Subject: Cleaning robot for solar panels

We sell cleaning machines to contractors and hire firms from a catalogue. They now ask for a radio-steered robot that drives over solar panels and washes them with plain water. We expect to sell 150 a year. It is a mid-priced machine: cost matters, but a breakdown on a roof costs our customers more.

It should clean 145 cm wide and leave no unbrushed strip in a pass. Leaving out the hose and whatever leads it, it may be 1.8 m long. While cleaning it may be 450 mm high over everything. With its battery it may weigh 110 kg, and it must come apart without tools into loads of 40 kg at most.

It works outdoors on wet glass, at 20 m/min or more, and climbs and turns on slopes of 25 degrees. It should cross gaps of 600 mm and steps of 150 mm between tables. Mean pressure under its running gear must stay below 10 kPa. If the power fails, it must stay where it is.

Power is 24 V, with a mean draw of 380 W and 1.25 hours on a charge. The battery is changed on site without tools. Protection is IP65. Water comes at up to 4 bar through a hose whose coupling screws into a G1/2 thread, and our tank trailers allow 750 l/h. The hose must stay out of the running gear. People will lean on whatever leads it, so allow for 200 N at its end. A stop on the machine and one on the remote must each cut motors and water.

Our shop saws, turns, mills, welds, prints and cuts and folds sheet. We buy castings, mouldings, forgings, extrusions, rubber parts, coatings and circuit boards from the usual suppliers.

The designer's answer:

**1. Loads that follow from the brief**

I budget 94 kg with the battery. My estimate of the finished pieces is nearer 100 kg, so I work the loads with 100 kg, or 981 N. Three cases size the machine:
- On 25 degrees, 981 × sin 25° = 415 N pulls it downhill.
- Over a gap, one brush may carry half the machine, 490 N.
- A hand puts 200 N on the end of the hose guide.

**2. Running gear that spares the glass**

Four wheels 100 mm wide, each with a contact patch 30 mm long, would press with 981 / (4 × 100 × 30) = 82 kPa. Two belts 100 mm wide, with axles 920 mm apart, give 981 / (2 × 920 × 100) = 5.3 kPa, so I choose tracks.

Five 50 mm rollers and two polyethylene gliders back the lower run of each belt. The rollers run on toothless lanes at the belt's edges. Each frame is two 5 mm plates of 6061. Two 35 × 3 mm tubes, 600 mm apart, join the tracks.

**3. Enough torque to climb and turn**

The drive pulley has 20 teeth of 20 mm pitch, so one turn moves the machine 400 mm.

| Item | Value |
|---|---|
| Speed | 3,000 rpm / 48 × 0.4 m = 25 m/min |
| Needed to hold 25 degrees | 415 / 2 × 0.0637 m = 13.2 N m a track |
| Needed for a turn on the slope | about 26 N m, an estimate to be tested |
| Rated | 0.64 × 48 × 0.8 = 24.6 N m |
| Peak, for ten seconds | 36.9 N m |

A spring-applied brake holds the machine without power. The peak pulls the belt with 36.9 / 0.0637 = 580 N. Belt tension may double that to about 1.2 kN, still a light load for two 6005 bearings with a static rating of about 6 kN each. The key presses on the acetal pulley with 36.9 / 0.0165 = 2.2 kN over 42 × 3 mm, or 18 MPa.

Each motor sits on two M8 studs, 46 mm from its axis, and plugs in with a hexagon. Peak torque puts 36.9 / (2 × 0.046) = 401 N on a stud. A nut at 8 N m clamps with about 5 kN, whose friction carries some 750 N.

**4. Two brushes whose gaps never line up**

Arms at the brush's ends would take 2 × 23 = 46 mm of the swept width. They would also stretch the shaft's span from 730 to about 1,430 mm, and the same load would bend it more than seven times as far. I therefore set the arms inboard, which leaves a 32 mm gap in the brush at each.

One brush would leave those two strips dirty, and a third of about 10 mm between its inner sections. With a second unit, turned by 180 degrees, the front gaps lie at y -462, -194 and 268 and the rear ones at 462, 194 and -268. Each strip then meets bristles at least once.

Each brush has four sections, 247 or 441 mm long, on a 17 mm hexagon shaft of 7075. Each section rocks on its hub, by 3.3 or 1.8 degrees, to follow modules that aren't level with each other.

**5. The brush motor on the pivot axis**

A motor of 3.1 kg at the brush would add 3.1 × 9.81 × 0.28 = 8.5 N m to every lift. On the pivot axis it adds almost nothing. A toothed belt inside one arm takes the drive to the brush at 3,000 / 15 = 200 rpm. Rated torque is 0.48 × 15 × 0.85 = 6.1 N m, or 72 N at the bristle tips. The drag of wet bristles is to be tested.

An arm is a 12 mm core of 7075 between gaskets and two 5 mm covers. All four are alike, so stock is simple and the motor fits any of them.

**6. Arms that ride, lock and slide off**

At work each arm rests on a depth screw, 3 degrees below first contact. That bends the bristles by 300 × (sin 22° - sin 19°) = 15 mm. With the hose guide out of its way, the arm can rise by 45 degrees.

An 8 mm index pin locks it at 0, 15 or 30 degrees. The arms stand 462 and 268 mm from the machine's middle, so over a gap the nearer one may take 490 × 462 / 730 = 310 N. That is 310 N × 0.284 m = 88 N m, so its pin, 56 mm from the pivot, sees 1.6 kN, or 31 MPa in shear.

Friction of the bracket screws gives only about 82 N m, while the nearer arm may ask for 310 N × 0.312 m = 97 N m, less what the brush unit's own weight takes off. Two 6 mm dowels, 56 mm apart, therefore tie each bracket to its side plate and carry the load without help from friction. The one nearer the brush takes 310 N × 0.322 m / 0.056 m = 1.8 kN. That is 63 MPa in shear, and 85 MPa on the 3.5 mm of plate that its chamfer leaves. Soft stainless steel bears about 110 MPa in shear, and 6061-T6 at least 240 MPa of pressure in a hole.

Both arms lie on the same side of their brackets. With lead, hose and two knobs off, the whole brush unit slides away sideways.

**7. Leading the hose over the machine**

A hose fixed to the deck could fall under a track in any turn. A swivel with a 30 × 5.5 mm aluminium lance drops it about 1.08 m from the swivel's axis. The farthest track corner, handle included, is 0.79 m away.

At 200 N the lance takes 200 × 1.02 = 204 N m at the mouth of its socket. Even if all of that reached the O-ring groove, it would give 204,000 / 1,300 mm³ = 157 MPa, below the 240 MPa that 6061-T6 bears. That covers single pulls. Repeated leaning tires the groove's sharp corners, so their radius and fatigue life have to be worked out.

A raised hood would hit the lance, so a 10 mm bolt first parks the lance over a track. This extra step is the price of a low swivel.

**8. A central unit that lifts out**

A 4 mm folded deck lies on the connecting tubes, its two rails drop between them, and four hand knobs hold it. The battery slides under a strap, and two thumb screws keep it there.

The electronics box is sand-cast in A356 with walls of 5 and 7 mm and 1.5 degrees of draft. At 150 a year a die-casting tool wouldn't pay, and a welded box would need every seam tight. Rims, seal groove and connector seats are milled.

**9. Stops, leads and water**

Either stop drops two relays in series, disables the motor drivers, lets the brakes close and shuts the normally closed water valve. Every motor lead unplugs. The left track lead makes one fixed bend of about 36 mm radius to pass under the battery's way out. That is 3.4 times the cable's diameter, tighter than usual for a screened cable even where it doesn't flex. It stays open: the lead needs a wider route, or a cable whose maker allows this bend.

Twelve nozzles of 0.8 l/min at 3 bar pass 12 × 0.8 × √(4/3) × 60 = 665 l/h at 4 bar.

**Making, at 150 machines a year**

- Plates, arm cores and covers, ribs: laser-cut, then drilled or milled. Jigs place most of the tapped holes.
- Hoods and deck: 5052, laser-cut and folded.
- Wheels, hubs, studs and shafts with steps: turned.
- Brush shafts, tubes and rails: sawn stock, with ends and holes worked where needed.
- Box and lid: sand-cast, milled on seats and rims.
- Fan cowl: printed in nylon powder.
- Flaps: cut from 2 mm polypropylene.
- Bought: gearmotors, belts, brush sections, bearings, battery, receiver, connectors, valve, regulator and nozzles.

**Assembly and service**

1. Build each track on its inner plate, add the belt, close it with the outer plate and tension it.
2. Dowel and bolt the tracks to the two connecting tubes, and couple the track motors.
3. Close and tension the arms, and join them with tubes and hoods.
4. Hold the inner brush sections between the arms, push the shaft through, and add the outer sections, end screws and motor.
5. Wire and close the box. Build the central unit on its deck and drop it in.
6. Slide on the brush units, set the depth screws, fit the battery, and plug in leads and hoses.

To change brushes, undo one end screw and draw the shaft. Arms and hoods stay on.

**Check against the brief**

| Target | Verdict |
|---|---|
| 145 cm wide, no unbrushed strip | Met: 1,450 mm over the brushes, gaps staggered |
| Length 1.8 m | Met: 1.63 m, and 1.68 m as the brushes swing up |
| Height 450 mm while cleaning | Met: 380 mm |
| 110 kg | Not shown yet: about 100 kg by estimate, 6% over my own budget. A complete machine has to be weighed |
| Loads of 40 kg, no tools | Knobs and plugs: met. Weights to be tested |
| 20 m/min | Met: 25 m/min |
| 25 degrees | Climbing torque met. Turns need the ten-second peak, to be tested. Grip to be tested: it needs friction of at least tan 25° = 0.47, and more when the bristles carry weight. If it slips, 100 kg can slide off a roof. The safeguard against that is missed: the chassis needs an eye that swivels above the hoods as the machine turns, for a safety line that is anchored upslope and kept taut. Its strength and a path clear of tracks, brushes, lance and hose have to be worked out, and someone must tend the line |
| Gap of 600 mm | To be tested. Reach is about 690 mm with the arms locked. By the sum in section 6, dowels hold the brackets without help from friction |
| Step of 150 mm | Missed. The locked brush and its hood clear it by less than 4 mm, but the arms' undersides meet its edge before the tracks do, and tracks with axles 72 mm high can't climb a square face that tall unaided. Question to the buyer: would a loose ramp, laid by hand, do? If not, the tracks need raised ends and the arms must clear the edge, which means new running gear and more weight |
| 10 kPa | Met as a mean with both belts fully on the glass: 5.3 kPa over the belts' outline, 7.0 kPa on the tread's blocks. Peaks under the rollers to be tested |
| Holds without power | Brakes fitted, to be tested on wet glass |
| 24 V, 380 W, 1.25 h | To be tested: 480 Wh / 380 W = 1.26 h leaves no reserve for cold or ageing. A larger battery, and room for it under the strap, have to be worked out before release |
| Battery change without tools | Met |
| IP65 | To be tested |
| 4 bar, G1/2, 750 l/h | Thread and flow met: 665 l/h. Tightness at 4 bar to be tested |
| Hose clear of the tracks | The lance's end passes outside them at every angle. Reversing toward slack hose to be tested |
| 200 N on the hose guide | Met in the lance for single pulls, with fatigue at its groove still open. Swivel and top plate to be tested |
| Two stops | Provided, to be tested |
| Mid-priced | Not costed. Parts and shop hours have to be priced |
| Few breakdowns on a roof | Not shown. The lives of belts, bearings and seals have to be worked out, then proved in an endurance run |

**Not yet fit for a wet roof**

The model that follows still lacks the eye for the safety line. That holds up its release, as do the larger battery, the left track lead's bend and the fatigue life of the lance's groove; the step waits for the buyer's answer.

design.py (build123d, millimetres) builds the pieces and their assembly, and ends with product, the parts list, where each made piece names the folder of its shop programs. Its other words: bodies: what moves as one, the first standing still; joins: how the copies of a body hold; joints: a tree, each at 0 in the pose drawn; flexible: thin and springy; stops: copies that meet at the end of a range; couples: gears, screws, belts and cables; rolls: how it runs on the floor; order: each copy with the way it comes from, and how far; show: about six seconds of the product at work; along: threaded on before the wire is fixed; yearly: how many are made in a year; spec: the ratings, loads, sizes and flows of such a product; drives: what moves each axis; harnesses: wires and cables with their ends, holds and runs, cut to length; tolerances: datums, sizes and fits that matter, by piece. Part 1 of 4:

FILE: design.py
"""Tracked solar panel cleaning robot, 145 cm build: chassis, central unit and two brush units."""
import math
from collections import defaultdict, namedtuple
from functools import cache

from build123d import *


# ---------------------------------------------------------------- standards
PITCH = {3: 0.5, 4: 0.7, 5: 0.8, 6: 1, 8: 1.25, 10: 1.5}
CLEAR = {3: 3.4, 4: 4.5, 5: 5.5, 6: 6.6, 8: 9, 10: 11}
SINK = 2.24  # ISO 10642: head over thread diameter
HEXAGON_HEADS = {6: (10, 4), 10: (16, 6.4)}  # ISO 4017: across flats, height
G12, G12_PITCH, G12_CORE = 20.955, 1.814, 19  # ISO 228 G1/2
R14, R14_PITCH, R18, R18_PITCH = 13.157, 1.337, 9.728, 0.907  # ISO 7 R1/4 and R1/8, sealed in the thread
BEARINGS = {"6001": (12, 28, 8), "6004": (20, 42, 12), "6005": (25, 47, 12), "6705": (25, 32, 4), "6904": (20, 37, 9)}
HEX, HEX_SOCKET, HEX_PILOT = 17, 17.2, 17.5  # drive hexagons across flats
HEX_MOUTH = 20.4  # the lead-in of a hexagon bore, wider than its corners
KEY_W, KEY_H, KEY_L, KEY_SUNK, KEY_RISE = 8, 7, 50, 4, 3.3  # DIN 6885 A
EDGE = 0.5  # lead-in chamfer
BREAK = 0.3  # all cut edges of plates, covers, deck, hoods and lid that a hand meets are broken by this; they are drawn square
SEAT, WHEEL_SEAT, SLIP = 0.01, 0.02, 0.01  # one ring of a bearing is pressed (k5 on a shaft, N7 in a wheel: still tight at 60 C), the other slides (g6, H7)
SOFT_SEAT = 0.06  # interference of a press fit in plastic
FLOAT = 0.3  # end play at each bearing of a drive shaft or arm pulley
FIT = 0.3  # left on the diameter for reamer or boring head

# ---------------------------------------------------------------- tracks
TRACK_Y, AXLE_X, AXLE_Z = 365, 460, 72
BELT_W, BELT_PITCH, BELT_TOOTH, TREAD_DEPTH, TREAD_GAP = 100, 20, 5, 5, 3  # AT20
GUIDE_W, GUIDE_H, GROOVE_W, GROOVE_DEPTH = 12, 3, 14, 4  # belt guide and its groove
TEETH_W = 70  # the teeth stop short of a flat lane at each edge, on which the road rollers run
TREAD_RIBS, SIPE_W, SIPE_DEPTH = 6, 2, 1.5
PULLEY_TEETH, PULLEY_D, PULLEY_W = 20, 124.5, 68
PULLEY_GAP = (5.3, 11.5, 25, 3.2)  # AT20 tooth gap: depth, width at the root, flank angle, root radius
IDLER_D = PULLEY_D - 2 * BELT_TOOTH
WHEEL_WINDOWS, WHEEL_WINDOW_R, IDLER_WINDOW_D, PULLEY_WINDOW_D = 8, 37, 22, 20  # idler and drive pulley are drilled out to save weight
PLATE_T, PLATE_R, PLATE_IN, PLATE_TAIL = 5, 60, 51, 10
PLATE_OUT = PLATE_IN + PLATE_T
WINDOWS, WINDOW_H, WINDOW_DROP, WINDOW_R = ((51, 58), (175, 94), (363, 86)), 70, 3, 14  # (middle, length)
EYE_X, EYE_Y, EYE_D, MIDDLE_HOLE_D = 254, 6, 32, 8
ROD_X, ROD_RISE, ROD_D, ROD_WALL = 300, 8, 35, 3
PLUG_HEAD, PLUG_L, PLUG_PIN = 10, 54, 44
PLUG_PILOT, PLUG_PILOT_L, PLUG_DOWEL_R, PLUG_DOWEL_L = 16, 4, 13, 10  # pilot and dowel centre and clock a rod in the inner plate
ROD_L = 2 * (TRACK_Y - PLATE_OUT - PLUG_HEAD)
FRAME_SPACER_D = 22
ROLLER_XS, ROLLER_D, ROLLER_WAIST, ROLLER_W = (-264, -104, 0, 104, 264), 50, 32, 96
ROLLER_Y = (ROLLER_D - PULLEY_D) / 2
LEAD_TIE, LEAD_TIE_PITCH = (-119, -2), 16  # two holes in the inner plate
GLIDER_X, GLIDER_Y, GLIDER_L, GLIDER_H, GLIDER_PITCH, GLIDER_BEVEL = 355, -48.5, 70, 17, 36, 4
HOUSING_D, HOUSING_T, HOUSING_PCD = 108, 14, 80
SHAFT_D, SHAFT_END, SOCKET_DEPTH = 30, 55, 24
SLOT_L, AXLE_END_D, AXLE_END, JACK_L = 44, 12, 70, 70
BLOCK_X, BLOCK_T, BLOCK_L, BLOCK_PITCH = -510, 15, 44, 26
JACK_Z = PLATE_OUT + BLOCK_T / 2
HANDLE_SPAN, HANDLE_H, HANDLE_D, HANDLE_R = 200, 48, 12, 24

# ---------------------------------------------------------------- motors and their quick coupling
MOTOR_D, MOTOR_L, GEAR_D, GEAR_L, CAP_L, GLAND_AT, GLAND_OUT = 70, 230, 62, 85, 42, 208, 55
MOTOR_PILOT, MOTOR_PCD, MOTOR_SHAFT, MOTOR_SHAFT_L = 40, 52, 14, 35
MOTOR_KEY, MOTOR_KEY_L, MOTOR_KEY_AT, MOTOR_KEY_RISE = 5, 22, 22, 2  # DIN 6885 A
GLAND_ANGLE = {"Track": 160, "Brush": 30}
BELL_D, BELL_L, BELL_FLANGE_D, BELL_FLANGE_T, BELL_FLATS, BELL_GRIP = 65, 65, 116, 8, 65.4, 20
STUD_X, STUD_D, STUD_SHOULDER, STUD_M, STUD_WASHER = 46, 12, 7.5, 8, (8.4, 21, 4)
STUD_THREAD, STUD_RELIEF, STUD_KEY, STUD_SOCKET = 17, (6.2, 2), 4, 4
STUD_SPACER_BORE = 12.2  # slips over a stud's shoulder
STUD_LAND = 14  # from a stud to the inner plate's last window
CAP_NUT = 13, 6.8, 9.2, 15  # DIN 986 M8: across flats, and the heights of hexagon, nylon insert and cap
DOG_D, DOG_START, DOG_HEX, DOG_END = 28, 8, 62, 84
MOTOR_NM, MOTOR_AMPS = {"Track": 0.64, "Brush": 0.48}, {"Track": 10, "Brush": 8}  # 24 V; 200 W and 150 W
CURRENT_LIMIT = {"Track": 16, "Brush": 13}  # amperes, at which the board cuts each pulse short
MOTOR_RPM, TRACK_RATIO, BRUSH_RATIO = 3000, 48, 15
OVERLOAD = 1.5  # allowed by the controller for the ten seconds of a turn, which motor, fuse, plug and lead bear

# ---------------------------------------------------------------- arms
ARM_L, ARM_DROOP, PIVOT_X, BRUSH_D = 300, 19, 407, 170
BRUSH_X = PIVOT_X + ARM_L * math.cos(math.radians(ARM_DROOP))
PIVOT_Z = BRUSH_D / 2 + ARM_L * math.sin(math.radians(ARM_DROOP))
ARM_UP, ARM_PARKED = 45, 30
ARM_DOWN, ARM_LOWEST = 3, 4.5  # the depth screws as set (bristles 15 deep), and the slot's end (flaps 3 off the glass)
ARM_R, TIP_R, POCKET_R = 75, 45, 28
CORE_T, GASKET_T, GASKET_SQUEEZED, COVER_T = 12, 0.6, 0.5, 5
DOWEL_D, DOWEL_PRESS, DOWEL_SLOT = 4, 0.03, 5  # ISO 2338, pressed into the core
COVER_IN = CORE_T / 2 + GASKET_SQUEEZED
ARM_FACE = COVER_IN + COVER_T
SPACER_D, SPACER_L, SPACER_CIRCLE, SPACER_ANGLES = 14, 10, 62, (40, 165, 325)
DISC_T, BRACKET_T, BUSH_FLANGE, BUSH_D, PIN_D, PIN_SEAT = 8, 10, 1.5, 23, 20, 24
PIN_PLAY = 0.2  # off the journal: the polyamide bush closes as it is pressed in, and swells when wet
DISC_OUT = ARM_FACE + SPACER_L + DISC_T
ARM_OFFSET = DISC_OUT + BUSH_FLANGE + BRACKET_T  # from the side plate to the middle of the arm
IDLE_ARM_Y, DRIVE_ARM_Y = -TRACK_Y - PLATE_OUT - ARM_OFFSET, TRACK_Y - PLATE_OUT - ARM_OFFSET
BRACKET_BOLTS = [(x, 46) for x in (344, 358, 399, 413)]
# ISO 2338, pressed into the bracket; the side plate takes the first in a reamed hole, the second in a slot that points at the first
BRACKET_DOWELS, BRACKET_DOWEL_D, BRACKET_DOWEL_L, BRACKET_DOWEL_SLOT = [(425, 46), (369, 46)], 6, 14, 7
BRACKET_TOP = 24
DEPTH_R, DEPTH_ANGLE, DEPTH_SCREW_L, STOP_HEAD = 64, 70, 25, 13  # a screw head on the disc lands on a screw in the bracket
STOP_R, STOP_ANGLE, STOP_SLOT = 55, 270, 13.4
LOCK_R, LOCK_PIN, LOCK_STROKE = 56, 8, 8
LOCK_LIFTS = (0, ARM_PARKED / 2, ARM_PARKED)
CROSS_D, CROSS_WALL, CROSS_R, CROSS_ANGLE = 25, 3, 49, 120
CROSS_L = 2 * (TRACK_Y + ARM_FACE)
ARM_TEETH, ARM_PULLEY_D, ARM_BELT_W, ARM_BELT_BACK = 30, 46.6, 9, 1.7  # HTD 5M
ARM_GROOVE_D, ARM_GROOVE_DEPTH = 3.2, 2.2  # HTD 5M
ARM_FLANGE_D, ARM_FLANGE_T, ARM_SHOULDER = 52, 1, 0.4  # each pulley guides one edge of the belt
ARM_HEX_L = 7  # a pulley's hexagon is short and midway between its bearings, so that the brush shaft bends without prising them
TENSIONER_AT, TENSIONER_THROW, TENSIONER_L, TENSIONER_KEY = (145, 16.5), 5, 12, 4  # takes up 3 to 7 of the belt's length
RIB_BOLT_X, RIB_BOLT_Y, RIB_BOLT_HOLE = 95, 38, 5.2

# ---------------------------------------------------------------- brushes and hoods
HALF_WIDTH, BRUSH_CORE_D, BRUSH_BORE, BRUSH_GAP = 725, 56, 36.2, 16
TUFTS, TUFT_PITCH, TUFT_ROOT, TUFT_TIP = 20, 20, 3.5, 6.5
SHORT_BRUSH, LONG_BRUSH = HALF_WIDTH + IDLE_ARM_Y - BRUSH_GAP, HALF_WIDTH - DRIVE_ARM_Y - BRUSH_GAP
SECTIONS = [(SHORT_BRUSH, IDLE_ARM_Y + way * (BRUSH_GAP + SHORT_BRUSH / 2)) for way in (-1, 1)]
SECTIONS += [(LONG_BRUSH, DRIVE_ARM_Y + way * (BRUSH_GAP + LONG_BRUSH / 2)) for way in (-1, 1)]
HUB_D, HUB_L, HUB_NECK, HUB_SOCKET, TRUNNION_SEAT, TRUNNION_D, TRUNNION_H = 36, 64, 26, 10, 17, 8.5, 5
CUSHION_D, CUSHION_T, CUSHION_AT = 36, 8, 19  # foam rings centre a section and keep grit off its hub
SLEEVE_D, SLEEVE_WALL, SLEEVE_PLAY, END_WASHER = 22, 1, 0.5, (9, 28, 3)
SHAFT_FROM, SHAFT_TO = SECTIONS[0][1] - HUB_L / 2, SECTIONS[-1][1] + HUB_L / 2
SHAFT_NOSE_L, SHAFT_NOSE_ANGLE = 4.5, 30  # the hexagon tapers at each end, and picks up sleeves, hubs and pulleys that lie 3 off centre
HOOD_T, HOOD_BEND_R, HOOD_START = 2, 2, (-112, -35)
HOOD_FACETS = ((90, 117), (32, 81), (0, 81), (-25, 74), (-83, 45))  # heading and outside length
HOODS = {"Short": (-HALF_WIDTH, IDLE_ARM_Y - ARM_FACE), "Middle": (IDLE_ARM_Y + ARM_FACE, DRIVE_ARM_Y - ARM_FACE),
         "Long": (DRIVE_ARM_Y + ARM_FACE, HALF_WIDTH)}
GRIP_L, GRIP_BEFORE, GRIP_AFTER, GRIP_R, GRIP_PITCH = 120, 38, 52, 22, 256  # hand windows over the hood tube
DRAIN_D, DRAIN_EDGE = 5, 10  # small holes beside each window and along the rear edge
FEED_HOLE_D, FEED_HOLE_AT, FEED_INSET, FEED_TURN = 22, 47, 30, 100
RIB_T, RIB_R, RIB_SLOT_R, RIB_SLOT_W, RIB_SLOTS = 8, 95, 109.5, 14, ((61, 91), (117, 132))
RIB_EYE_D, RIB_EYES = 6, ((-98, 50), (-101, 25))
TUBE_D, TUBE_WALL, PIPE_WALL, TUBE_AT, PIPE_AT, COLLAR_D = 20, 3, 4.5, (-27, 108), (85, 78), 32
PIPE_PORT, CAP_T = 8, 1.5  # depth of the Rp1/8 ports, and head of a tube cap
NOZZLES, NOZZLE_PITCH, NOZZLE_LEAN = 6, 240, 12
NOZZLE_YS = [(k - (NOZZLES - 1) / 2) * NOZZLE_PITCH for k in range(NOZZLES)]
FLAP_T, FLAP_H, FLAP_TOP, FLAP_R, FLAP_FIX, FLAP_INSET, FLAP_LAP, RIVET_HOLE = 2, 143, 2, 20, 34, 35, 6, 4.2

# ---------------------------------------------------------------- central unit
CARRIER_T, CARRIER_X, CARRIER_Y, WING_X, WING_Y, TONGUE_X, TONGUE_Y = 4, (-215, 258), 215, -15, 265, 336, 140
LIP_X, LIP_Y, LIP_H = 346, 115, 30
CARRIER_BEND_R = 4
CARRIER_Z = AXLE_Z + ROD_RISE + ROD_D / 2
DECK_Z = CARRIER_Z + CARRIER_T
CARRIER_SLOTS = ((100, 230, 140, 30), (100, -230, 140, 30), (-105, -181, 90, 22))  # x, y, length, width
HOSE_TIES, LEAD_TIES = ((15, 252), (225, 252)), ((-105, -202), (-185, -202))
RAIL_Y, RAIL_T, RAIL_H, RAIL_SCREW_XS = 130, 12, 30, range(-250, 251, 125)
RAIL_PLAY, RAIL_LEAD_IN, KNOB_HOLE = 0.4, 5, 7  # at each end of a rail
RAIL_L = 2 * (ROD_X - RAIL_PLAY) - ROD_D
CARRY_X, DECK_STUD_L = 283, 50
PAD_T, BATTERY_PAD, BATTERY_PAD_GAP = 3, (40, 30), 2.2  # it presses with about 85 N, so a hand slides the battery
BOX_X, BOX_L, BOX_W, BOX_H, BOX_R, BOX_WALL, DRAFT, CAST_R = 107, 284, 390, 135, 16, 5, 1.5, 3
LID_H, LID_BEVEL, LID_GRIP, CORNER_INSET, COLUMN, CORNER_R = 42, 12, 18, 12, 25, 10
RIM_OUT, RIM_H = 4, 5  # a bead on box and lid makes their rims 9 wide
LID_GROOVE_W, LID_GROOVE_DEPTH, LID_GASKET_W, LID_GASKET_T = 4, 2.7, 3.6, 4  # the rims meet, and squeeze the foam by a third
SEAT_STOCK, SOCKET_SEAT, SEAT_R, START_PAD_W = 2, (32, 42), 6.5, 40  # whatever seals on a wall sits on a milled seat
BOARD_Y, BOARD_L, BOARD_W, BOARD_T, BOSS_TOP, BOSS_D = 10, 200, 150, 1.6, 15, 12
BOARD_FEET = [(x, y) for x in (-94, 0, 94) for y in (-69, 69)]
SINK_Y, SINK_W, SINK_PAD_T = -23, 16, 0.5  # a bar of the casting carries the power stages' heat to floor and walls
SINK_HOLES = [(x, SINK_Y) for x in (-94, -44, 0, 44, 94)]
BOARD_HOLES = BOARD_FEET + SINK_HOLES
FUSE_AT, FUSE_PEG = (-55.6, 62), 2.4  # the main fuse holder's peg
BRIDGE_X, PAIR_X, BRUSH_PLUG_X = 69, 22, 11  # a track bridge, a pair of brush choppers, and each plug from the middle of its pair
PLUG_PEGS = [(way * BRIDGE_X + 5.3, -64.5) for way in (-1, 1)]  # the motor plugs' keying pegs
PLUG_PEGS += [(way * PAIR_X + side * BRUSH_PLUG_X + 3.5, -65.5) for way in (-1, 1) for side in (-1, 1)]
RECEIVER_AT, RECEIVER_PITCH = (20, 140), 96
TOP_Z, TOP_T, TOP_NOSE, TOP_Y, TOP_TAIL, TAIL_Y, TAIL_START = 294, 5, 315, 130, -235, 98, -70
BRACE_NOTCH, BRACE_APEX, BRACE_X, BRACE_Y, BRACE_T, BRACE_ENDS = 26, 33, 112, 74, 3, (-48, 240)
SPINE_W, NOSE_R, NOSE_T, NOSE_SEAM, TAIL_NOTCH, TAIL_NOTCH_Y = 50, 70, 2, 1, (30, 16), 45
NOSE_SCREWS = [(x, way * y) for x, y in ((280, 15), (298, 80)) for way in (-1, 1)]
TOP_BOLT_X, TOP_BOLT_Y, TOP_BOSS_D, POST_X, POST_Y, POST_D = 118, 112, 18, -216, 72, 16
LID_Z = DECK_Z + BOX_H
BATTERY_AT, BATTERY_SIZE, BATTERY_LEAD, BATTERY_SLIDE = (-138, -52), (130, 185, 148), (-35, 105), 158
STRAP_T, STRAP_W, STRAP_FOOT, STRAP_Y, STRAP_PLAY, STOP_L, STOP_LEG, CLINCH_D = 2, 40, 22, -38, 1, 80, 22, 6.4
SWIVEL_X, LANCE_Z, LANCE_D, LANCE_WALL, LANCE_L, LANCE_ANGLE, LANCE_DROOP = -95, 352, 30, 5.5, 1000, 140, 2
EXTENSION_L = 50  # the lathe takes 1000, so a threaded extension gives the lance its length
LANCE_TIP = LANCE_L + EXTENSION_L
HEAD_D, HEAD_H, NECK_D, NECK_H, SWIVEL_PCD = 46, 41, 44, 32, 82
SWIVEL_D, SWIVEL_BODY_D, SWIVEL_DEPTH, SWIVEL_FLANGE_D, SWIVEL_FLANGE_T, THRUST_T = 30, 70, 42.5, 100, 8, 1
SWIVEL_RING, SWIVEL_GROOVE, SWIVEL_PORT, SWIVEL_PORT_Z, SWIVEL_BORE, LANCE_ROOT = (26, 2.5), 3.3, 7, -17.5, 8.5, -13
PORT_RECESS_D, PORT_RAMP = 31.4, 1.5  # the lower O-ring passes the port without touching its edge
MOUTH_D, MOUTH_RAMP = 31.6, 2.2  # leads the O-rings in at 20 degrees
INLET_SEAT_D, INLET_SEAT_AT = 21, 33
SPIGOT_D, SPIGOT_L, SOCKET_MOUTH, SEALING_WASHER = 29.5, 29.5, 31, (10.7, 16, 1.5)  # the lance's turned end, and its screw's seal
LANCE_RING, SEAL_ROOT, SEAL_AT, SEAL_W = (26, 2), 26.3, 22, 2.7  # its O-ring and groove
# While a brush is raised, a bolt right through body and rotor holds the lance over either track: 200 N at the tip shears it with 90 MPa.
PARK_ANGLE, PARK_Z, PARK_D, PARK_HOLE, PARK_STROKE = 170, -34.5, 10, 10.1, 46  # under the seals, where the rotor is solid
PARK_TIP, PARK_L, PARK_KNOB = 16, 100, (20, 12)  # drawn back, its tip stands 1 off the rotor
KEEPER_R, KEEPER_L, KEEPER_PIN, KEEPER_SLOT = 28, 20, 2.7, (3, 1.5)  # a spring plunger presses in a slot of the bolt, and ends its travel
CLIP_T, CLIP_ROOT = 1.5, 28.6  # DIN 471 for a shaft of 30
LANCE_ASIDE = 90 - LANCE_ANGLE  # over the left track, clear of a raised hood
VALVE_AT, VALVE_AXIS, VALVE_L, VALVE_PITCH = (-150, 150), 20, 60, 36
NEAR, FRONT, FAR = 0, 90, 180  # walls of the box
SOCKETS = {"rear brush": (NEAR, -78, 100), "spare 1": (NEAR, -26, 100), "spare 2": (NEAR, 26, 100),
           "front brush": (NEAR, 78, 100), "left track": (NEAR, -78, 42), "right track": (NEAR, 78, 42),
           "battery": (FAR, 78, 100), "valve": (FAR, 78, 42)}  # wall, across, height
SOCKET_PITCH, SOCKET_H, SOCKET_REAR, PLUG_EXIT = 30, 20, 12, (34, 0, 42)  # size 3A
TRACK_LEAD_D, BRUSH_LEAD_D = 10.5, 8.3
FAN_AT, FAN_PITCH, FAN_H = (NEAR, 0, 40), (72, 50), 24
FAN_SIZE, FAN_T, FAN_HOLES, COWL_T, COWL_FEET, FAN_LEAD_D = 50, 15, 40, 2, 6, 4.2
START_AT = (FRONT, 100, 100)
STOP_AT, AERIAL_AT, VENT_AT = (FAR, -20, 95), (FAR, -90, 70), (FAR, 30, 100)
SLOPE = math.tan(math.radians(DRAFT))

# ---------------------------------------------------------------- helpers
UP, DOWN = (0, 0, 1), (0, 0, -1)
ON_BASE = (Align.CENTER, Align.CENTER, Align.MIN)
Bore = namedtuple("Bore", "at along d depth tap tap_depth pitch sink ream", defaults=(0, 0, 0, 0, False))
Turned = namedtuple("Turned", "outer inner holes", defaults=((), ()))


def polar(r, angle, centre=(0, 0)):
    return centre[0] + r * math.cos(math.radians(angle)), centre[1] + r * math.sin(math.radians(angle))


def point(frame, *at):
    return [round(v, 3) for v in (frame * Pos(*at)).position]


def heading(frame, way=UP):
    return [round(v, 6) + 0.0 for v in (frame * Pos(*way)).position - frame.position]


def tapped(at, along, size, depth, pitch=0, through=False):
    pitch = pitch or PITCH[size]
    core = G12_CORE if size == G12 else round(size - pitch + 0.01, 1)
    return Bore(at, along, core, depth if through else depth + 3 * pitch, size, depth, pitch)


def sunk(at, along, size, depth):
    return Bore(at, along, CLEAR[size], depth, sink=SINK * size)


def reamed(at, along, d, depth):
    return Bore(at, along, d, depth, ream=True)


def rod(d, length, at=(0, 0, 0), along=UP, mode=Mode.ADD):
    with Locations(Plane(at, z_dir=along).location):
        Cylinder(d / 2, length, align=ON_BASE, mode=mode)


def hollow(d, length, at=(0, 0, 0), along=UP):
    rod(d, length, at, along, Mode.SUBTRACT)


def block(size, at=(0, 0, 0), corner=0, mode=Mode.ADD):
    with BuildSketch(Plane(at)) as outline:
        RectangleRounded(*size[:2], corner) if corner else Rectangle(*size[:2])
    extrude(outline.sketch, size[2], mode=mode)


def hexagon(flats, length, at=(0, 0, 0), along=UP, turn=0, mode=Mode.ADD):
    with BuildSketch(Plane(at, z_dir=along)) as outline:
        RegularPolygon(flats / 2, 6, major_radius=False, rotation=turn)
    extrude(outline.sketch, length, mode=mode)


def cut_holes(holes):
    """Like holes are cut as one pattern."""
    patterns = defaultdict(list)
    for h in holes:
        patterns[h._replace(at=None, along=None)].append(Plane(h.at, z_dir=h.along).location)
    for h, spots in patterns.items():
        with Locations(*spots):
            if h.depth > h.tap_depth:
                Cylinder(h.d / 2, h.depth, align=ON_BASE, mode=Mode.SUBTRACT)
            if h.tap:
                Cylinder(h.tap / 2, h.tap_depth, align=ON_BASE, mode=Mode.SUBTRACT)
            if h.sink:
                Cone(h.sink / 2, h.d / 2, (h.sink - h.d) / 2, align=ON_BASE, mode=Mode.SUBTRACT)


def stepped(z, *steps, inside=False):
    """(r, z) along steps of (diameter, length), with every free corner chamfered."""
    way, line = -1 if inside else 1, []
    for k, (d, length) in enumerate(steps):
        r = d / 2
        first = k == 0 or way * (d - steps[k - 1][0]) > 2 * EDGE
        last = k == len(steps) - 1 or way * (d - steps[k + 1][0]) > 2 * EDGE
        c = min(EDGE, length / 2.5)
        line += [(r - way * c, z), (r, z + c)] if first else [(r, z)]
        z += length
        line += [(r, z - c), (r - way * c, z)] if last else [(r, z)]
    return line


def bored(z, *steps):
    return stepped(z, *steps, inside=True)


def hexagon_pilot(z0, z1):
    """(r, z) along the bore that a drive hexagon is broached in."""
    lead = (HEX_MOUTH - HEX_PILOT) / 2
    return [(HEX_MOUTH / 2, z0), (HEX_PILOT / 2, z0 + lead), (HEX_PILOT / 2, z1 - lead), (HEX_MOUTH / 2, z1)]


def spin(outer, inner=(), holes=()):
    inner = inner or [(0, outer[0][1]), (0, outer[-1][1])]
    with BuildSketch(Plane.XZ) as section:
        Polygon(*outer, *reversed(inner), align=None)
    revolve(section.sketch, Axis.Z)
    cut_holes(holes)


def end_taps(z0, z1, size, depth):
    return [tapped((0, 0, z0), UP, size, depth), tapped((0, 0, z1), DOWN, size, depth)]


def arc_slot(r, start, end, width):
    SlotArc(Edge.make_circle(r, start_angle=start, end_angle=end), width, mode=Mode.SUBTRACT)


def folded(start, facets, inset=0):
    """Corners of a folded strip of (heading, length), moved by inset to its right-hand side."""
    corners, at = [polar(inset, facets[0][0] - 90, start)], start
    for (a, length), (b, _) in zip(facets, (*facets[1:], facets[-1])):
        at = polar(length, a, at)
        corners.append(polar(inset / math.cos(math.radians(a - b) / 2), (a + b) / 2 - 90, at))
    return corners


def strip_section(start, facets, t, r):
    """Section of a folded strip, t thick to the right of its line, with bends of inside radius r."""
    left, right = folded(start, facets), folded(start, facets, t)
    with BuildSketch() as section:
        Polygon(*right, *reversed(left), align=None)
        for k in range(1, len(facets)):
            outer, inner = (left, right) if facets[k][0] < facets[k - 1][0] else (right, left)
            fillet(section.vertices().sort_by_distance((*inner[k], 0))[0], r)
            fillet(section.vertices().sort_by_distance((*outer[k], 0))[0], r + t)
    return section.sketch


def on_facet(k, along, z=0):
    """Frame on the outside of a hood facet: x along it, z out of it."""
    a = HOOD_FACETS[k][0]
    at = polar(along, a, folded(HOOD_START, HOOD_FACETS)[k])
    return Plane((*at, z), x_dir=(*polar(1, a), 0), z_dir=(*polar(1, a + 90), 0)).location


def on_wall(wall, across, height):
    """Frame on a milled seat in a drafted wall of the box: y up it, z out of it."""
    half = BOX_L / 2 if wall == FRONT else BOX_W / 2
    return Rot(0, 0, wall) * Pos(0, -half, BOX_H) * Rot(90 + DRAFT, 0, 0) * Pos(across, height - BOX_H)


# ---------------------------------------------------------------- chassis pieces
HOUSING_SPOTS = [polar(HOUSING_PCD / 2, 45 + 90 * k) for k in range(4)]
HOUSING_SCREWS = [(AXLE_X + x, y) for x, y in HOUSING_SPOTS]
FRAME_SCREWS = [(x, ROLLER_Y) for x in ROLLER_XS]
FRAME_SCREWS += [(end * GLIDER_X + way * GLIDER_PITCH / 2, GLIDER_Y) for end in (-1, 1) for way in (-1, 1)]
BLOCK_SCREWS = [(BLOCK_X, way * BLOCK_PITCH / 2) for way in (-1, 1)]


ROD_SEATS = [reamed((x, ROD_RISE + y, 0), UP, d, PLATE_T)._replace(sink=d + 2 * EDGE)
             for x in (-ROD_X, ROD_X) for y, d in ((0, PLUG_PILOT), (PLUG_DOWEL_R, 4.1))]


def side_plate_holes(side):
    """side: 1 the outer plate, whose free face is on top, or -1 the inner one."""
    top, bottom = (PLATE_T, DOWN), (0, UP)
    (z_free, into_free), (z_belt, into_belt) = (top, bottom)[::side]
    return ([sunk((*p, z_free), into_free, 5, PLATE_T) for p in HOUSING_SCREWS + FRAME_SCREWS]
            + [sunk((*p, z_belt), into_belt, 5, PLATE_T) for p in BLOCK_SCREWS] + ROD_SEATS * (side < 0)
            + [reamed((side * x, y, 0), UP, BRACKET_DOWEL_D, PLATE_T) for x, y in BRACKET_DOWELS[:1]])


def cut_dowel_slot(side):
    x, y = BRACKET_DOWELS[1]
    with BuildSketch() as slot:
        with Locations((side * x, y)):
            SlotOverall(BRACKET_DOWEL_SLOT, BRACKET_DOWEL_D)
    extrude(slot.sketch, PLATE_T, mode=Mode.SUBTRACT)


def side_plate_blank(side):
    with BuildSketch() as blank:
        with Locations((-PLATE_TAIL / 2, 0)):
            SlotCenterToCenter(2 * AXLE_X + PLATE_TAIL, 2 * PLATE_R)
        for x, length in [(way * x, length) for x, length in WINDOWS for way in (-1, 1)]:
            short = max(0, x + length / 2 - (AXLE_X - STUD_X - STUD_LAND)) * (side < 0)
            with Locations((x - short / 2, -WINDOW_DROP)):
                RectangleRounded(length - short, WINDOW_H, WINDOW_R, mode=Mode.SUBTRACT)
        with Locations((EYE_X, EYE_Y), (-EYE_X, EYE_Y)):
            Circle(EYE_D / 2, mode=Mode.SUBTRACT)
        with Locations((-AXLE_X, 0)):
            SlotOverall(SLOT_L, AXLE_END_D + 0.3, mode=Mode.SUBTRACT)
        with Locations(*[(side * x, y) for x, y in BRACKET_BOLTS]):
            Circle(CLEAR[6] / 2, mode=Mode.SUBTRACT)
        if side > 0:
            Circle(MIDDLE_HOLE_D / 2, mode=Mode.SUBTRACT)
            with Locations((ROD_X, ROD_RISE), (-ROD_X, ROD_RISE)):
                Circle(CLEAR[10] / 2, mode=Mode.SUBTRACT)
            with GridLocations(HANDLE_SPAN, 0, 2, 1):
                Circle(CLEAR[6] / 2, mode=Mode.SUBTRACT)
        else:
            with Locations((AXLE_X, 0)):
                Circle(DOG_D / 2, mode=Mode.SUBTRACT)
                with GridLocations(2 * STUD_X, 0, 2, 1):
                    Circle(STUD_D / 2 + 0.4, mode=Mode.SUBTRACT)
            with Locations(LEAD_TIE), GridLocations(0, LEAD_TIE_PITCH, 1, 2):
                Circle(CLEAR[6] / 2, mode=Mode.SUBTRACT)
    return blank.sketch


@cache
def make_outer_side_plate():
    with BuildPart() as plate:
        extrude(side_plate_blank(1), PLATE_T)
        cut_holes(side_plate_holes(1))
        cut_dowel_slot(1)
    return plate.part


@cache
def make_inner_side_plate():
    with BuildPart() as plate:
        extrude(side_plate_blank(-1), PLATE_T)
        cut_holes(side_plate_holes(-1))
        cut_dowel_slot(-1)
    return plate.part


BRACKET_FEET, BRACKET_PINS = [[(x - PIVOT_X, y + AXLE_Z - PIVOT_Z) for x, y in spots] for spots in (BRACKET_BOLTS, BRACKET_DOWELS)]
DEPTH_X, DEPTH_Y = polar(DEPTH_R, DEPTH_ANGLE - ARM_DROOP - ARM_DOWN)
BRACKET_HOLES = [reamed((0, 0, BRACKET_T), DOWN, BUSH_D, BRACKET_T)._replace(sink=BUSH_D + 2 * EDGE),
                 tapped((0, -STOP_R, BRACKET_T), DOWN, 8, BRACKET_T, through=True),
                 tapped((LOCK_R, 0, BRACKET_T), DOWN, 16, BRACKET_T, 1.5, through=True),
                 tapped((DEPTH_X, BRACKET_TOP, BRACKET_T / 2), (0, -1, 0), 6, 16),
                 *[tapped((*p, BRACKET_T), DOWN, 6, BRACKET_T, through=True) for p in BRACKET_FEET],
                 *[reamed((*p, BRACKET_T), DOWN, BRACKET_DOWEL_D - DOWEL_PRESS, BRACKET_T) for p in BRACKET_PINS]]


def bracket_blank():
    with BuildSketch() as blank:
        Polygon((-76, -77), (30, -77), (76, -22), (76, BRACKET_TOP), (-20, BRACKET_TOP), (-76, -48), align=None)
        fillet(blank.vertices(), 12)
    return blank.sketch


@cache
def make_arm_bracket():
    with BuildPart() as bracket:
        extrude(bracket_blank(), BRACKET_T)
        cut_holes(BRACKET_HOLES)
    return bracket.part


def bearing_seat(name, tight=-SLIP, play=0):
    _, d, width = BEARINGS[name]
    return d - tight, width + play


HOUSING_SEAT = bearing_seat("6005", play=FLOAT)  # the outer plate slides off by hand for a change of belt
HOUSING = Turned(stepped(0, (HOUSING_D, HOUSING_T)), bored(0, HOUSING_SEAT, (41, HOUSING_T - HOUSING_SEAT[1])))
HOUSING_HOLES = [tapped((*p, HOUSING_T), DOWN, 5, HOUSING_T, through=True) for p in HOUSING_SPOTS]
HOUSING_STUDS, STUD_SEAT = [(-STUD_X, 0), (STUD_X, 0)], 3  # the studs' shoulders sit in bores that are true to the bearing seat
HOUSING_STUD_TAPS = [tapped((*p, HOUSING_T - STUD_SEAT), DOWN, STUD_M, HOUSING_T - STUD_SEAT, through=True) for p in HOUSING_STUDS]
HOUSING_IN = PLATE_IN - HOUSING_T


@cache
def make_bearing_housing():
    with BuildPart() as housing:
        spin(*HOUSING)
        for p in HOUSING_STUDS:
            hollow(STUD_D, STUD_SEAT, (*p, HOUSING_T), DOWN)
        cut_holes(HOUSING_HOLES + HOUSING_STUD_TAPS)
    return housing.part


DRIVE_SHAFT = Turned(stepped(-SHAFT_END, (25 + SEAT, SHAFT_END - HOUSING_IN), (SHAFT_D, 1), (35, HOUSING_IN - 1 - PULLEY_W / 2),
                             (SHAFT_D + 0.08, PULLEY_W), (25 + SEAT, HOUSING_IN - PULLEY_W / 2 + 12.5)),
                     holes=[Bore((0, 0, -SHAFT_END), UP, HEX_PILOT, SOCKET_DEPTH + 4, sink=20)])


@cache
def make_drive_shaft():
    with BuildPart() as shaft:
        spin(*DRIVE_SHAFT)
        hexagon(HEX_SOCKET, SOCKET_DEPTH, (0, 0, -SHAFT_END), mode=Mode.SUBTRACT)
        with BuildSketch(Plane.YZ.offset(SHAFT_D / 2 - KEY_SUNK)):
            SlotOverall(KEY_L, KEY_W, rotation=90)
        extrude(amount=KEY_H, mode=Mode.SUBTRACT)
    return shaft.part


def grooved(d, width, root=IDLER_D - 2 * GROOVE_DEPTH, gap=GROOVE_W):
    """A wheel's outline, with the groove for the belt's guide."""
    half = [(root / 2, gap / 2), (d / 2, gap / 2), (d / 2, width / 2 - EDGE), (d / 2 - EDGE, width / 2)]
    return [(x, -z) for x, z in reversed(half)] + half


def two_seats(bearing, width, between):
    seat = bearing_seat(bearing, WHEEL_SEAT)
    return bored(-width / 2, seat, (between, width - 2 * seat[1]), seat)


DRIVE_PULLEY = Turned(grooved(PULLEY_D, PULLEY_W), bored(-PULLEY_W / 2, (SHAFT_D, PULLEY_W)))
PULLEY_HOLES = [Bore((*polar(WHEEL_WINDOW_R, 360 * (k + 0.5) / WHEEL_WINDOWS), PULLEY_W / 2), DOWN, PULLEY_WINDOW_D, PULLEY_W)
                for k in range(WHEEL_WINDOWS)]  # a spoke stands over the keyway


def pulley_gap():
    depth, width, flank, root = PULLEY_GAP
    x, rise = PULLEY_D / 2 - depth, 2 * depth
    mouth = width / 2 + rise * math.tan(math.radians(flank))
    with BuildSketch() as gap:
        Polygon((x, width / 2), (x, -width / 2), (x + rise, -mouth), (x + rise, mouth), align=None)
        fillet(gap.vertices().group_by(Axis.X)[0], root)
    return gap.sketch


@cache
def make_drive_pulley():
    gap = pulley_gap()
    with BuildPart() as pulley:
        spin(*DRIVE_PULLEY)
        with BuildSketch():
            with PolarLocations(0, PULLEY_TEETH):
                add(gap)
            Rectangle(SHAFT_D / 2 + KEY_RISE, KEY_W, align=(Align.MIN, Align.CENTER))
        extrude(amount=PULLEY_W / 2, both=True, mode=Mode.SUBTRACT)
        cut_holes(PULLEY_HOLES)
    return pulley.part


IDLER = Turned(grooved(IDLER_D, PULLEY_W), two_seats("6004", PULLEY_W, 36))
IDLER_HOLES = [Bore((*polar(WHEEL_WINDOW_R, 360 * k / WHEEL_WINDOWS), PULLEY_W / 2), DOWN, IDLER_WINDOW_D, PULLEY_W) for k in range(WHEEL_WINDOWS)]
IDLER_SEAT = PULLEY_W / 2 - BEARINGS["6004"][2]
IDLER_AXLE = Turned(stepped(-AXLE_END, (AXLE_END_D, AXLE_END - PLATE_IN + 0.2), (20 - SLIP, PLATE_IN - 0.2 - IDLER_SEAT), (24, 2 * IDLER_SEAT),
                            (20 - SLIP, PLATE_IN - 0.2 - IDLER_SEAT), (AXLE_END_D, AXLE_END - PLATE_IN + 0.2)))
IDLER_AXLE_HOLES = [tapped((-AXLE_END_D / 2, 0, z), (1, 0, 0), 6, AXLE_END_D, through=True) for z in (-JACK_Z, JACK_Z)]


@cache
def make_idler():
    with BuildPart() as idler:
        spin(*IDLER)
        cut_holes(IDLER_HOLES)
    return idler.part


@cache
def make_idler_axle():
    with BuildPart() as axle:
        spin(*IDLER_AXLE)
        cut_holes(IDLER_AXLE_HOLES)
    return axle.part


BLOCK_HOLES = [Bore((-BLOCK_T / 2, 0, BLOCK_T / 2), (1, 0, 0), CLEAR[6], BLOCK_T),
               *[tapped((0, y, 0), UP, 5, BLOCK_T, through=True) for _, y in BLOCK_SCREWS]]


@cache
def make_tension_block():
    with BuildPart() as bar:
        block((BLOCK_T, BLOCK_L, BLOCK_T))
        cut_holes(BLOCK_HOLES)
    return bar.part


ROLLER_GAP = TEETH_W + 2  # the rims straddle the teeth
ROLLER = Turned(grooved(ROLLER_D, ROLLER_W, ROLLER_WAIST, ROLLER_GAP), two_seats("6001", ROLLER_W, 24))
ROLLER_SEAT = ROLLER_W / 2 - BEARINGS["6001"][2]
ROLLER_AXLE = Turned(stepped(-PLATE_IN, (12 - SLIP, PLATE_IN - ROLLER_SEAT), (15, 2 * ROLLER_SEAT), (12 - SLIP, PLATE_IN - ROLLER_SEAT)),
                     holes=end_taps(-PLATE_IN, PLATE_IN, 5, 13))


@cache
def make_road_roller():
    with BuildPart() as roller:
        spin(*ROLLER)
    return roller.part


@cache
def make_roller_axle():
    with BuildPart() as axle:
        spin(*ROLLER_AXLE)
    return axle.part


def distance_ring(bore, *steps):
    length = sum(length for _, length in steps)
    return Turned(stepped(0, *steps), bored(0, (bore, length)) if bore > 15 else [(bore / 2, 0), (bore / 2, length)])


# These back up the press fit of the pulley and hold the wheels' inner rings, which slide on their axles
PULLEY_RING = distance_ring(25.1, (35, 2), (SHAFT_D, HOUSING_IN - PULLEY_W / 2 - 2))
IDLER_SLEEVE = distance_ring(20.2, (25, PLATE_IN - PULLEY_W / 2 - 0.2))
ROLLER_RING = distance_ring(12.2, (16, PLATE_IN - ROLLER_W / 2 - 0.1))


def turned(shape):
    with BuildPart() as ring:
        spin(*shape)
    return ring.part


@cache
def make_pulley_ring():
    return turned(PULLEY_RING)


@cache
def make_idler_sleeve():
    return turned(IDLER_SLEEVE)


@cache
def make_roller_ring():
    return turned(ROLLER_RING)


GLIDER_HOLES = [tapped((way * GLIDER_PITCH / 2, 0, end * PLATE_IN), (0, 0, -end), 5, 14) for end in (-1, 1) for way in (-1, 1)]


@cache
def make_glider():
    with BuildPart() as glider:
        Box(GLIDER_L, GLIDER_H, 2 * PLATE_IN)
        chamfer(glider.edges().filter_by(Axis.Z).group_by(Axis.Y)[0], GLIDER_BEVEL)
        with Locations((0, -GLIDER_H / 2)):
            Box(GLIDER_L, 2 * GROOVE_DEPTH, GROOVE_W, mode=Mode.SUBTRACT)
        cut_holes(GLIDER_HOLES)
    return glider.part


FRAME_SPACER = Turned(stepped(-PLATE_IN, (FRAME_SPACER_D, 2 * PLATE_IN)), [(6, -PLATE_IN), (6, PLATE_IN)])


@cache
def make_frame_spacer():
    with BuildPart() as spacer:
        spin(*FRAME_SPACER)
    return spacer.part


ROD_HOLES = [Bore((0, ROD_D / 2, end * (ROD_L / 2 + PLUG_HEAD - PLUG_PIN)), (0, -1, 0), 6.2, ROD_D) for end in (-1, 1)]
ROD_HOLES += [Bore((ROD_D / 2, 0, end * RAIL_Y), (-1, 0, 0), KNOB_HOLE, ROD_D) for end in (-1, 1)]  # for the knobs of the central unit
ROD_PLUG = Turned(stepped(-PLUG_PILOT_L, (PLUG_PILOT - 0.05, PLUG_PILOT_L), (ROD_D, PLUG_HEAD), (ROD_D - 2 * ROD_WALL - 0.3, PLUG_L - PLUG_HEAD)),
                  holes=[tapped((0, 0, -PLUG_PILOT_L), UP, 10, 28)])
ROD_PLUG_HOLES = [reamed((0, ROD_D / 2 - ROD_WALL, PLUG_PIN), (0, -1, 0), 6, ROD_D - 2 * ROD_WALL),
                  reamed((0, PLUG_DOWEL_R, 0), UP, 3.97, PLUG_DOWEL_L - PLUG_PILOT_L + 1)]


@cache
def make_connecting_rod():
    with BuildPart() as tube:
        Cylinder(ROD_D / 2, ROD_L)
        Hole(ROD_D / 2 - ROD_WALL)
        cut_holes(ROD_HOLES)
    return tube.part


@cache
def make_rod_plug():
    with BuildPart() as plug:
        spin(*ROD_PLUG)
        cut_holes(ROD_PLUG_HOLES)
    return plug.part


HANDLE_HOLES = [tapped((end * HANDLE_SPAN / 2, 0, 0), UP, 6, 15) for end in (-1, 1)]


@cache
def make_handle():
    x = HANDLE_SPAN / 2
    with BuildPart() as handle:
        with BuildLine():
            FilletPolyline((-x, 0, 0), (-x, 0, HANDLE_H), (x, 0, HANDLE_H), (x, 0, 0), radius=HANDLE_R)
        with BuildSketch(Plane((-x, 0, 0))):
            Circle(HANDLE_D / 2)
        sweep()
        cut_holes(HANDLE_HOLES)
    return handle.part


MOTOR_SPOTS = [polar(MOTOR_PCD / 2, 45 + 90 * k) for k in range(4)]
BELL = Turned(stepped(0, (BELL_D, BELL_L - BELL_FLANGE_T), (BELL_FLANGE_D, BELL_FLANGE_T)), bored(0, (MOTOR_PILOT, 4), (34, BELL_L - 4)))
BELL_HOLES = [Bore((*p, BELL_L), DOWN, d, depth) for d, depth in ((10, BELL_L - BELL_GRIP), (CLEAR[5], BELL_L)) for p in MOTOR_SPOTS]
BELL_SLOT = STUD_D + 1  # the studs are the motor's dowels: one fits a reamed hole, the other a slot


@cache
def make_motor_bell():
    with BuildPart() as bell:
        spin(*BELL)
        Box(BELL_FLANGE_D + 2, BELL_FLATS, 2 * BELL_L + 2, mode=Mode.INTERSECT)
        cut_holes(BELL_HOLES)
        with BuildSketch(Plane.XY.offset(BELL_L)):
            with Locations((-STUD_X, 0)):
                Circle(STUD_D / 2)
            with Locations((STUD_X, 0)):
                SlotOverall(BELL_SLOT, STUD_D)
        extrude(amount=-BELL_FLANGE_T, mode=Mode.SUBTRACT)
    return bell.part


DOG = Turned([*stepped(DOG_START, (DOG_D, DOG_HEX - DOG_START)), (10, DOG_HEX), (10, DOG_END - 2), (8, DOG_END)],
             holes=[reamed((0, 0, DOG_START), UP, MOTOR_SHAFT, MOTOR_SHAFT_L - DOG_START + 3)._replace(sink=MOTOR_SHAFT + 1)])
DOG_KEYWAY = MOTOR_SHAFT / 2 + MOTOR_KEY_RISE + 0.3
DOG_HOLES = [tapped((DOG_D / 2, 0, MOTOR_KEY_AT), (-1, 0, 0), 4, DOG_D / 2 - DOG_KEYWAY + 1.5)]


@cache
def make_drive_dog():
    with BuildPart() as dog:
        spin(*DOG)
        with BuildSketch(Plane.XY.offset(DOG_HEX)):
            Circle(DOG_D / 2)
            RegularPolygon(HEX / 2, 6, major_radius=False, mode=Mode.SUBTRACT)
        extrude(amount=DOG_END - DOG_HEX, mode=Mode.SUBTRACT)
        block((DOG_KEYWAY, MOTOR_KEY, MOTOR_SHAFT_L), (DOG_KEYWAY / 2, 0, 0), mode=Mode.SUBTRACT)
        cut_holes(DOG_HOLES)
    return dog.part


# A stud's z starts on the coupling face. A key tightens it on its shoulder, which is a dowel in both the bell and the part with the bearing.
# Studs and nuts take 8 N m, so that friction alone carries the motor's peak torque.
STUD_FEET = {"Coupling stud": (ARM_FACE - CORE_T / 2, CORE_T - 0.5), "Track stud": (PLATE_T + STUD_SEAT, HOUSING_T - STUD_SEAT + 0.5)}  # shoulder, thread
STUD_TIP = STUD_SHOULDER + STUD_THREAD


def stud_shape(kind):
    pilot, foot = STUD_FEET[kind]
    r = STUD_M / 2
    return Turned([(r - 0.9, -pilot - foot), (r, 0.9 - pilot - foot), (r, -pilot), *stepped(-pilot, (STUD_D - 0.02, pilot + STUD_SHOULDER)),
                   (r, STUD_SHOULDER), (r, STUD_TIP - 0.9), (r - 0.9, STUD_TIP)], holes=[Bore((0, 0, STUD_TIP), DOWN, STUD_KEY + 0.1, STUD_SOCKET + 1)])


def stud_reliefs(kind):
    """Middles of the full-radius reliefs at both ends of the shoulder."""
    return -STUD_FEET[kind][0] - STUD_RELIEF[1] / 2, STUD_SHOULDER + STUD_RELIEF[1] / 2


def stud(kind):
    root, width = STUD_RELIEF
    with BuildPart() as pin:
        spin(*stud_shape(kind))
        with BuildSketch(Plane.XZ), Locations(*[(root / 2 + width, z) for z in stud_reliefs(kind)]):
            SlotOverall(2 * width, width)
        revolve(axis=Axis.Z, mode=Mode.SUBTRACT)
        hexagon(STUD_KEY + 0.05, STUD_SOCKET, (0, 0, STUD_TIP - STUD_SOCKET), mode=Mode.SUBTRACT)
    return pin.part


@cache
def make_coupling_stud():
    return stud("Coupling stud")


@cache
def make_track_stud():
    return stud("Track stud")


# On an arm without a motor, two spacers stand in for the bell's flange, so that the nuts still clamp the cover on its gasket.
STUD_SPACER = Turned(stepped(0, (STUD_WASHER[1], BELL_FLANGE_T)), [(STUD_SPACER_BORE / 2, 0), (STUD_SPACER_BORE / 2, BELL_FLANGE_T)])


@cache
def make_stud_spacer():
    with BuildPart() as spacer:
        spin(*STUD_SPACER)
    return spacer.part


# ---------------------------------------------------------------- arm pieces
ARM_TAPER = math.degrees(math.asin((ARM_R - TIP_R) / ARM_L))
CROSS_AT = polar(CROSS_R, CROSS_ANGLE)

SPACER_SPOTS = [polar(SPACER_CIRCLE, a) for a in SPACER_ANGLES]
STUD_TURN = 50  # clear of the belt pocket
STUD_SPOTS = [polar(way * STUD_X, STUD_TURN) for way in (1, -1)]
RIB_BOLTS = [(ARM_L - RIB_BOLT_X, way * RIB_BOLT_Y) for way in (-1, 1)]
DOWELS = [(50, -46), (ARM_L + 36.5, 0)]  # the first locates a cover in a reamed hole, the second clocks it in a slot that points at the first
DOWEL_TURN = math.degrees(math.atan2(DOWELS[1][1] - DOWELS[0][1], DOWELS[1][0] - DOWELS[0][0]))


def cover_screws(side):
    """side: 1 the cover that takes the motor, -1 the one toward the bracket; their screws pass each other in the core."""
    along = [(x + 8 * side, ARM_R - 9 - (x + 8 * side) * math.tan(math.radians(ARM_TAPER))) for x in (115, 240)]
    return [(x, way * y) for x, y in [*along, polar(36.5, 70 - 15 * side, (ARM_L, 0))] for way in (-1, 1)]


def arm_outline():
    with BuildSketch() as outline:
        with BuildLine():
            a, b = polar(ARM_R, 90 - ARM_TAPER), polar(TIP_R, 90 - ARM_TAPER, (ARM_L, 0))
            ThreePointArc(a, (-ARM_R, 0), (a[0], -a[1]))
            Line((a[0], -a[1]), (b[0], -b[1]))
            ThreePointArc((b[0], -b[1]), (ARM_L + TIP_R, 0), b)
            Line(b, a)
        make_face()
    return outline.sketch


def core_blank():
    outline = arm_outline()
    with BuildSketch() as blank:
        add(outline)
        with Locations((ARM_L / 2, 0)):
            SlotCenterToCenter(ARM_L, 2 * POCKET_R, mode=Mode.SUBTRACT)
        with Locations(TENSIONER_AT):
            Circle(BEARINGS["6904"][1] / 2 + TENSIONER_THROW + 1.5, mode=Mode.SUBTRACT)
        with Locations(CROSS_AT):
            Circle(CROSS_D / 2 + 0.15, mode=Mode.SUBTRACT)
    return blank.sketch


JIG_POSITION = 0.1  # of the core's first dowel hole and stud threads: hardened bushes in a jig-bored plate
CORE_DOWEL_HOLES = [reamed((*p, CORE_T), DOWN, DOWEL_D - DOWEL_PRESS, CORE_T) for p in DOWELS]
CORE_STUD_TAPS = [tapped((*p, CORE_T), DOWN, STUD_M, CORE_T, through=True) for p in STUD_SPOTS]
CORE_HOLES = [tapped((*p, CORE_T), DOWN, size, CORE_T, through=True)
              for size, spots in ((4, cover_screws(1) + cover_screws(-1)), (5, SPACER_SPOTS)) for p in spots]
CORE_HOLES += CORE_STUD_TAPS + CORE_DOWEL_HOLES
CORE_HOLES += [Bore((*p, CORE_T), DOWN, RIB_BOLT_HOLE, CORE_T) for p in RIB_BOLTS]
CORE_HOLES += [tapped((*polar(ARM_R, CROSS_ANGLE), CORE_T / 2), (*polar(-1, CROSS_ANGLE), 0), 5, ARM_R - CROSS_R - CROSS_D / 2 + 1, through=True)]


@cache
def make_arm_core():
    with BuildPart() as core:
        extrude(core_blank(), CORE_T)
        cut_holes(CORE_HOLES)
    return core.part


def gasket_blank():
    core = core_blank()
    with BuildSketch() as blank:
        add(core)
        for hole in CORE_HOLES[:-1]:
            with Locations(hole.at[:2]):
                Circle(STUD_D / 2 + 0.1 if hole.tap == STUD_M else CLEAR[hole.tap or round(hole.d)] / 2, mode=Mode.SUBTRACT)
    return blank.sketch


@cache
def make_arm_gasket():
    with BuildPart() as gasket:
        extrude(gasket_blank(), GASKET_T)
    return gasket.part


COVER_LIP_D = 29.5  # shoulder of the bearing seats
COVER_STUD_HOLE = STUD_D + 0.1  # the studs find their threads in the core, and still centre the dog within its hexagon's play


def cover_blank(side):
    outline = arm_outline()
    with BuildSketch() as blank:
        add(outline)
        for d, spots in ((COVER_LIP_D, [(0, 0), (ARM_L, 0)]), (CROSS_D + 0.3, [CROSS_AT]), (CLEAR[5], SPACER_SPOTS)):
            with Locations(*spots):
                Circle(d / 2, mode=Mode.SUBTRACT)
    return blank.sketch


def cover_holes(side):
    tensioner = (*TENSIONER_AT, side * COVER_T), (0, 0, -side)
    return ([sunk((*p, side * COVER_T), (0, 0, -side), 4, COVER_T) for p in cover_screws(side)]
            + [Bore((*p, side * COVER_T), (0, 0, -side), RIB_BOLT_HOLE, COVER_T) for p in RIB_BOLTS]
            + [tapped(*tensioner, 6, COVER_T, through=True) if side > 0 else sunk(*tensioner, 4, COVER_T)])


def cover_fits(side):
    """(diameter, spots) of the holes that are reamed in one set-up with the bearing seats."""
    return [(DOWEL_D, DOWELS[:1])] + [(COVER_STUD_HOLE, STUD_SPOTS)] * (side > 0)


def arm_cover(side):
    with BuildPart() as cover:
        extrude(cover_blank(side), COVER_T, dir=(0, 0, side))
        for x in (0, ARM_L):
            hollow(*bearing_seat("6705"), (x, 0, 0), (0, 0, side))
        cut_holes([reamed((*p, 0), (0, 0, side), d, COVER_T) for d, spots in cover_fits(side) for p in spots])
        with BuildSketch(), Locations(DOWELS[1]):
            SlotOverall(DOWEL_SLOT, DOWEL_D, rotation=DOWEL_TURN)
        extrude(amount=side * COVER_T, mode=Mode.SUBTRACT)
        cut_holes(cover_holes(side))
    return cover.part


@cache
def make_motor_side_cover():
    return arm_cover(1)


@cache
def make_pivot_side_cover():
    return arm_cover(-1)


ARM_BEARING_Z = COVER_IN - FLOAT
ARM_RIM_Z = ARM_BEARING_Z - ARM_SHOULDER
ARM_TEETH_W, ARM_JOURNAL = 2 * ARM_RIM_Z - ARM_FLANGE_T, [(25 + SEAT, ARM_FACE - ARM_BEARING_Z), (27, ARM_SHOULDER)]
ARM_PULLEY = Turned(stepped(-ARM_FACE, *ARM_JOURNAL, (ARM_FLANGE_D, ARM_FLANGE_T), (ARM_PULLEY_D, ARM_TEETH_W), *reversed(ARM_JOURNAL)),
                    [(HEX_MOUTH / 2, -ARM_FACE), *hexagon_pilot(-ARM_HEX_L / 2, ARM_HEX_L / 2), (HEX_MOUTH / 2, ARM_FACE)])
ARM_GROOVE_AT = ARM_PULLEY_D / 2 - ARM_GROOVE_DEPTH + ARM_GROOVE_D / 2


@cache
def make_arm_pulley():
    with BuildPart() as pulley:
        spin(*ARM_PULLEY)
        with BuildSketch(Plane.XY.offset(ARM_RIM_Z)):
            with PolarLocations(ARM_GROOVE_AT + 1, ARM_TEETH):
                SlotCenterToCenter(2, ARM_GROOVE_D)
        extrude(amount=-ARM_TEETH_W, mode=Mode.SUBTRACT)
        hexagon(HEX_SOCKET, 2 * ARM_FACE, (0, 0, -ARM_FACE), mode=Mode.SUBTRACT)
    return pulley.part


# A ball bearing on an eccentric runs on the back of the belt's slack strand. A key turns the eccentric through
# a plugged hole in one cover, and a screw clamps it to the other.
TENSIONER_FOOT = COVER_IN - BEARINGS["6904"][2] / 2
TENSIONER = Turned(stepped(0, (24, TENSIONER_FOOT), (20 + SEAT, TENSIONER_L - TENSIONER_FOOT)))
TENSIONER_SOCKET, TENSIONER_PILOT = 3.5, 4.1
TENSIONER_HOLES = [tapped((-TENSIONER_THROW, 0, 0), UP, 4, TENSIONER_L - TENSIONER_SOCKET, through=True),
                   Bore((-TENSIONER_THROW, 0, TENSIONER_L), DOWN, TENSIONER_PILOT, TENSIONER_SOCKET + 0.5)]


@cache
def make_belt_tensioner():
    with BuildPart() as eccentric:
        spin(*TENSIONER)
        cut_holes(TENSIONER_HOLES)
        hexagon(TENSIONER_KEY + 0.05, TENSIONER_SOCKET, (-TENSIONER_THROW, 0, TENSIONER_L - TENSIONER_SOCKET), mode=Mode.SUBTRACT)
    return eccentric.part


DISC_HOLES = [reamed((0, 0, DISC_T), DOWN, PIN_SEAT, DISC_T), *[sunk((*p, 0), UP, 5, DISC_T) for p in SPACER_SPOTS],
              tapped((*polar(DEPTH_R, DEPTH_ANGLE), 0), UP, 8, DISC_T, through=True)]


def disc_blank():
    with BuildSketch() as blank:
        Circle(ARM_R)
        with Locations(CROSS_AT):
            Circle(CROSS_D / 2 + 0.15, mode=Mode.SUBTRACT)
        arc_slot(STOP_R, STOP_ANGLE + ARM_DROOP - ARM_UP + 0.2, STOP_ANGLE + ARM_DROOP + ARM_LOWEST - 0.2, STOP_SLOT)
        with Locations(*[polar(LOCK_R, ARM_DROOP - lift) for lift in LOCK_LIFTS]):
            Circle(LOCK_PIN / 2 + 0.5, mode=Mode.SUBTRACT)
        with Locations(polar(46, 75), polar(46, 205)):
            Circle(9, mode=Mode.SUBTRACT)
    return blank.sketch


@cache
def make_pivot_disc():
    with BuildPart() as disc:
        extrude(disc_blank(), DISC_T)
        cut_holes(DISC_HOLES)
    return disc.part


JOURNAL_L = BUSH_FLANGE + BRACKET_T + 0.3
PIVOT_PIN = Turned(stepped(-JOURNAL_L, (PIN_D - PIN_PLAY, JOURNAL_L), (PIN_SEAT + 0.04, DISC_T), (32, SPACER_L - 0.5)),
                   holes=[tapped((0, 0, -JOURNAL_L), UP, 8, 19)])


@cache
def make_pivot_pin():
    with BuildPart() as pin:
        spin(*PIVOT_PIN)
    return pin.part


SPACER = Turned(stepped(0, (SPACER_D, SPACER_L)), [(CLEAR[5] / 2, 0), (CLEAR[5] / 2, SPACER_L)])


@cache
def make_arm_spacer():
    with BuildPart() as spacer:
        spin(*SPACER)
    return spacer.part
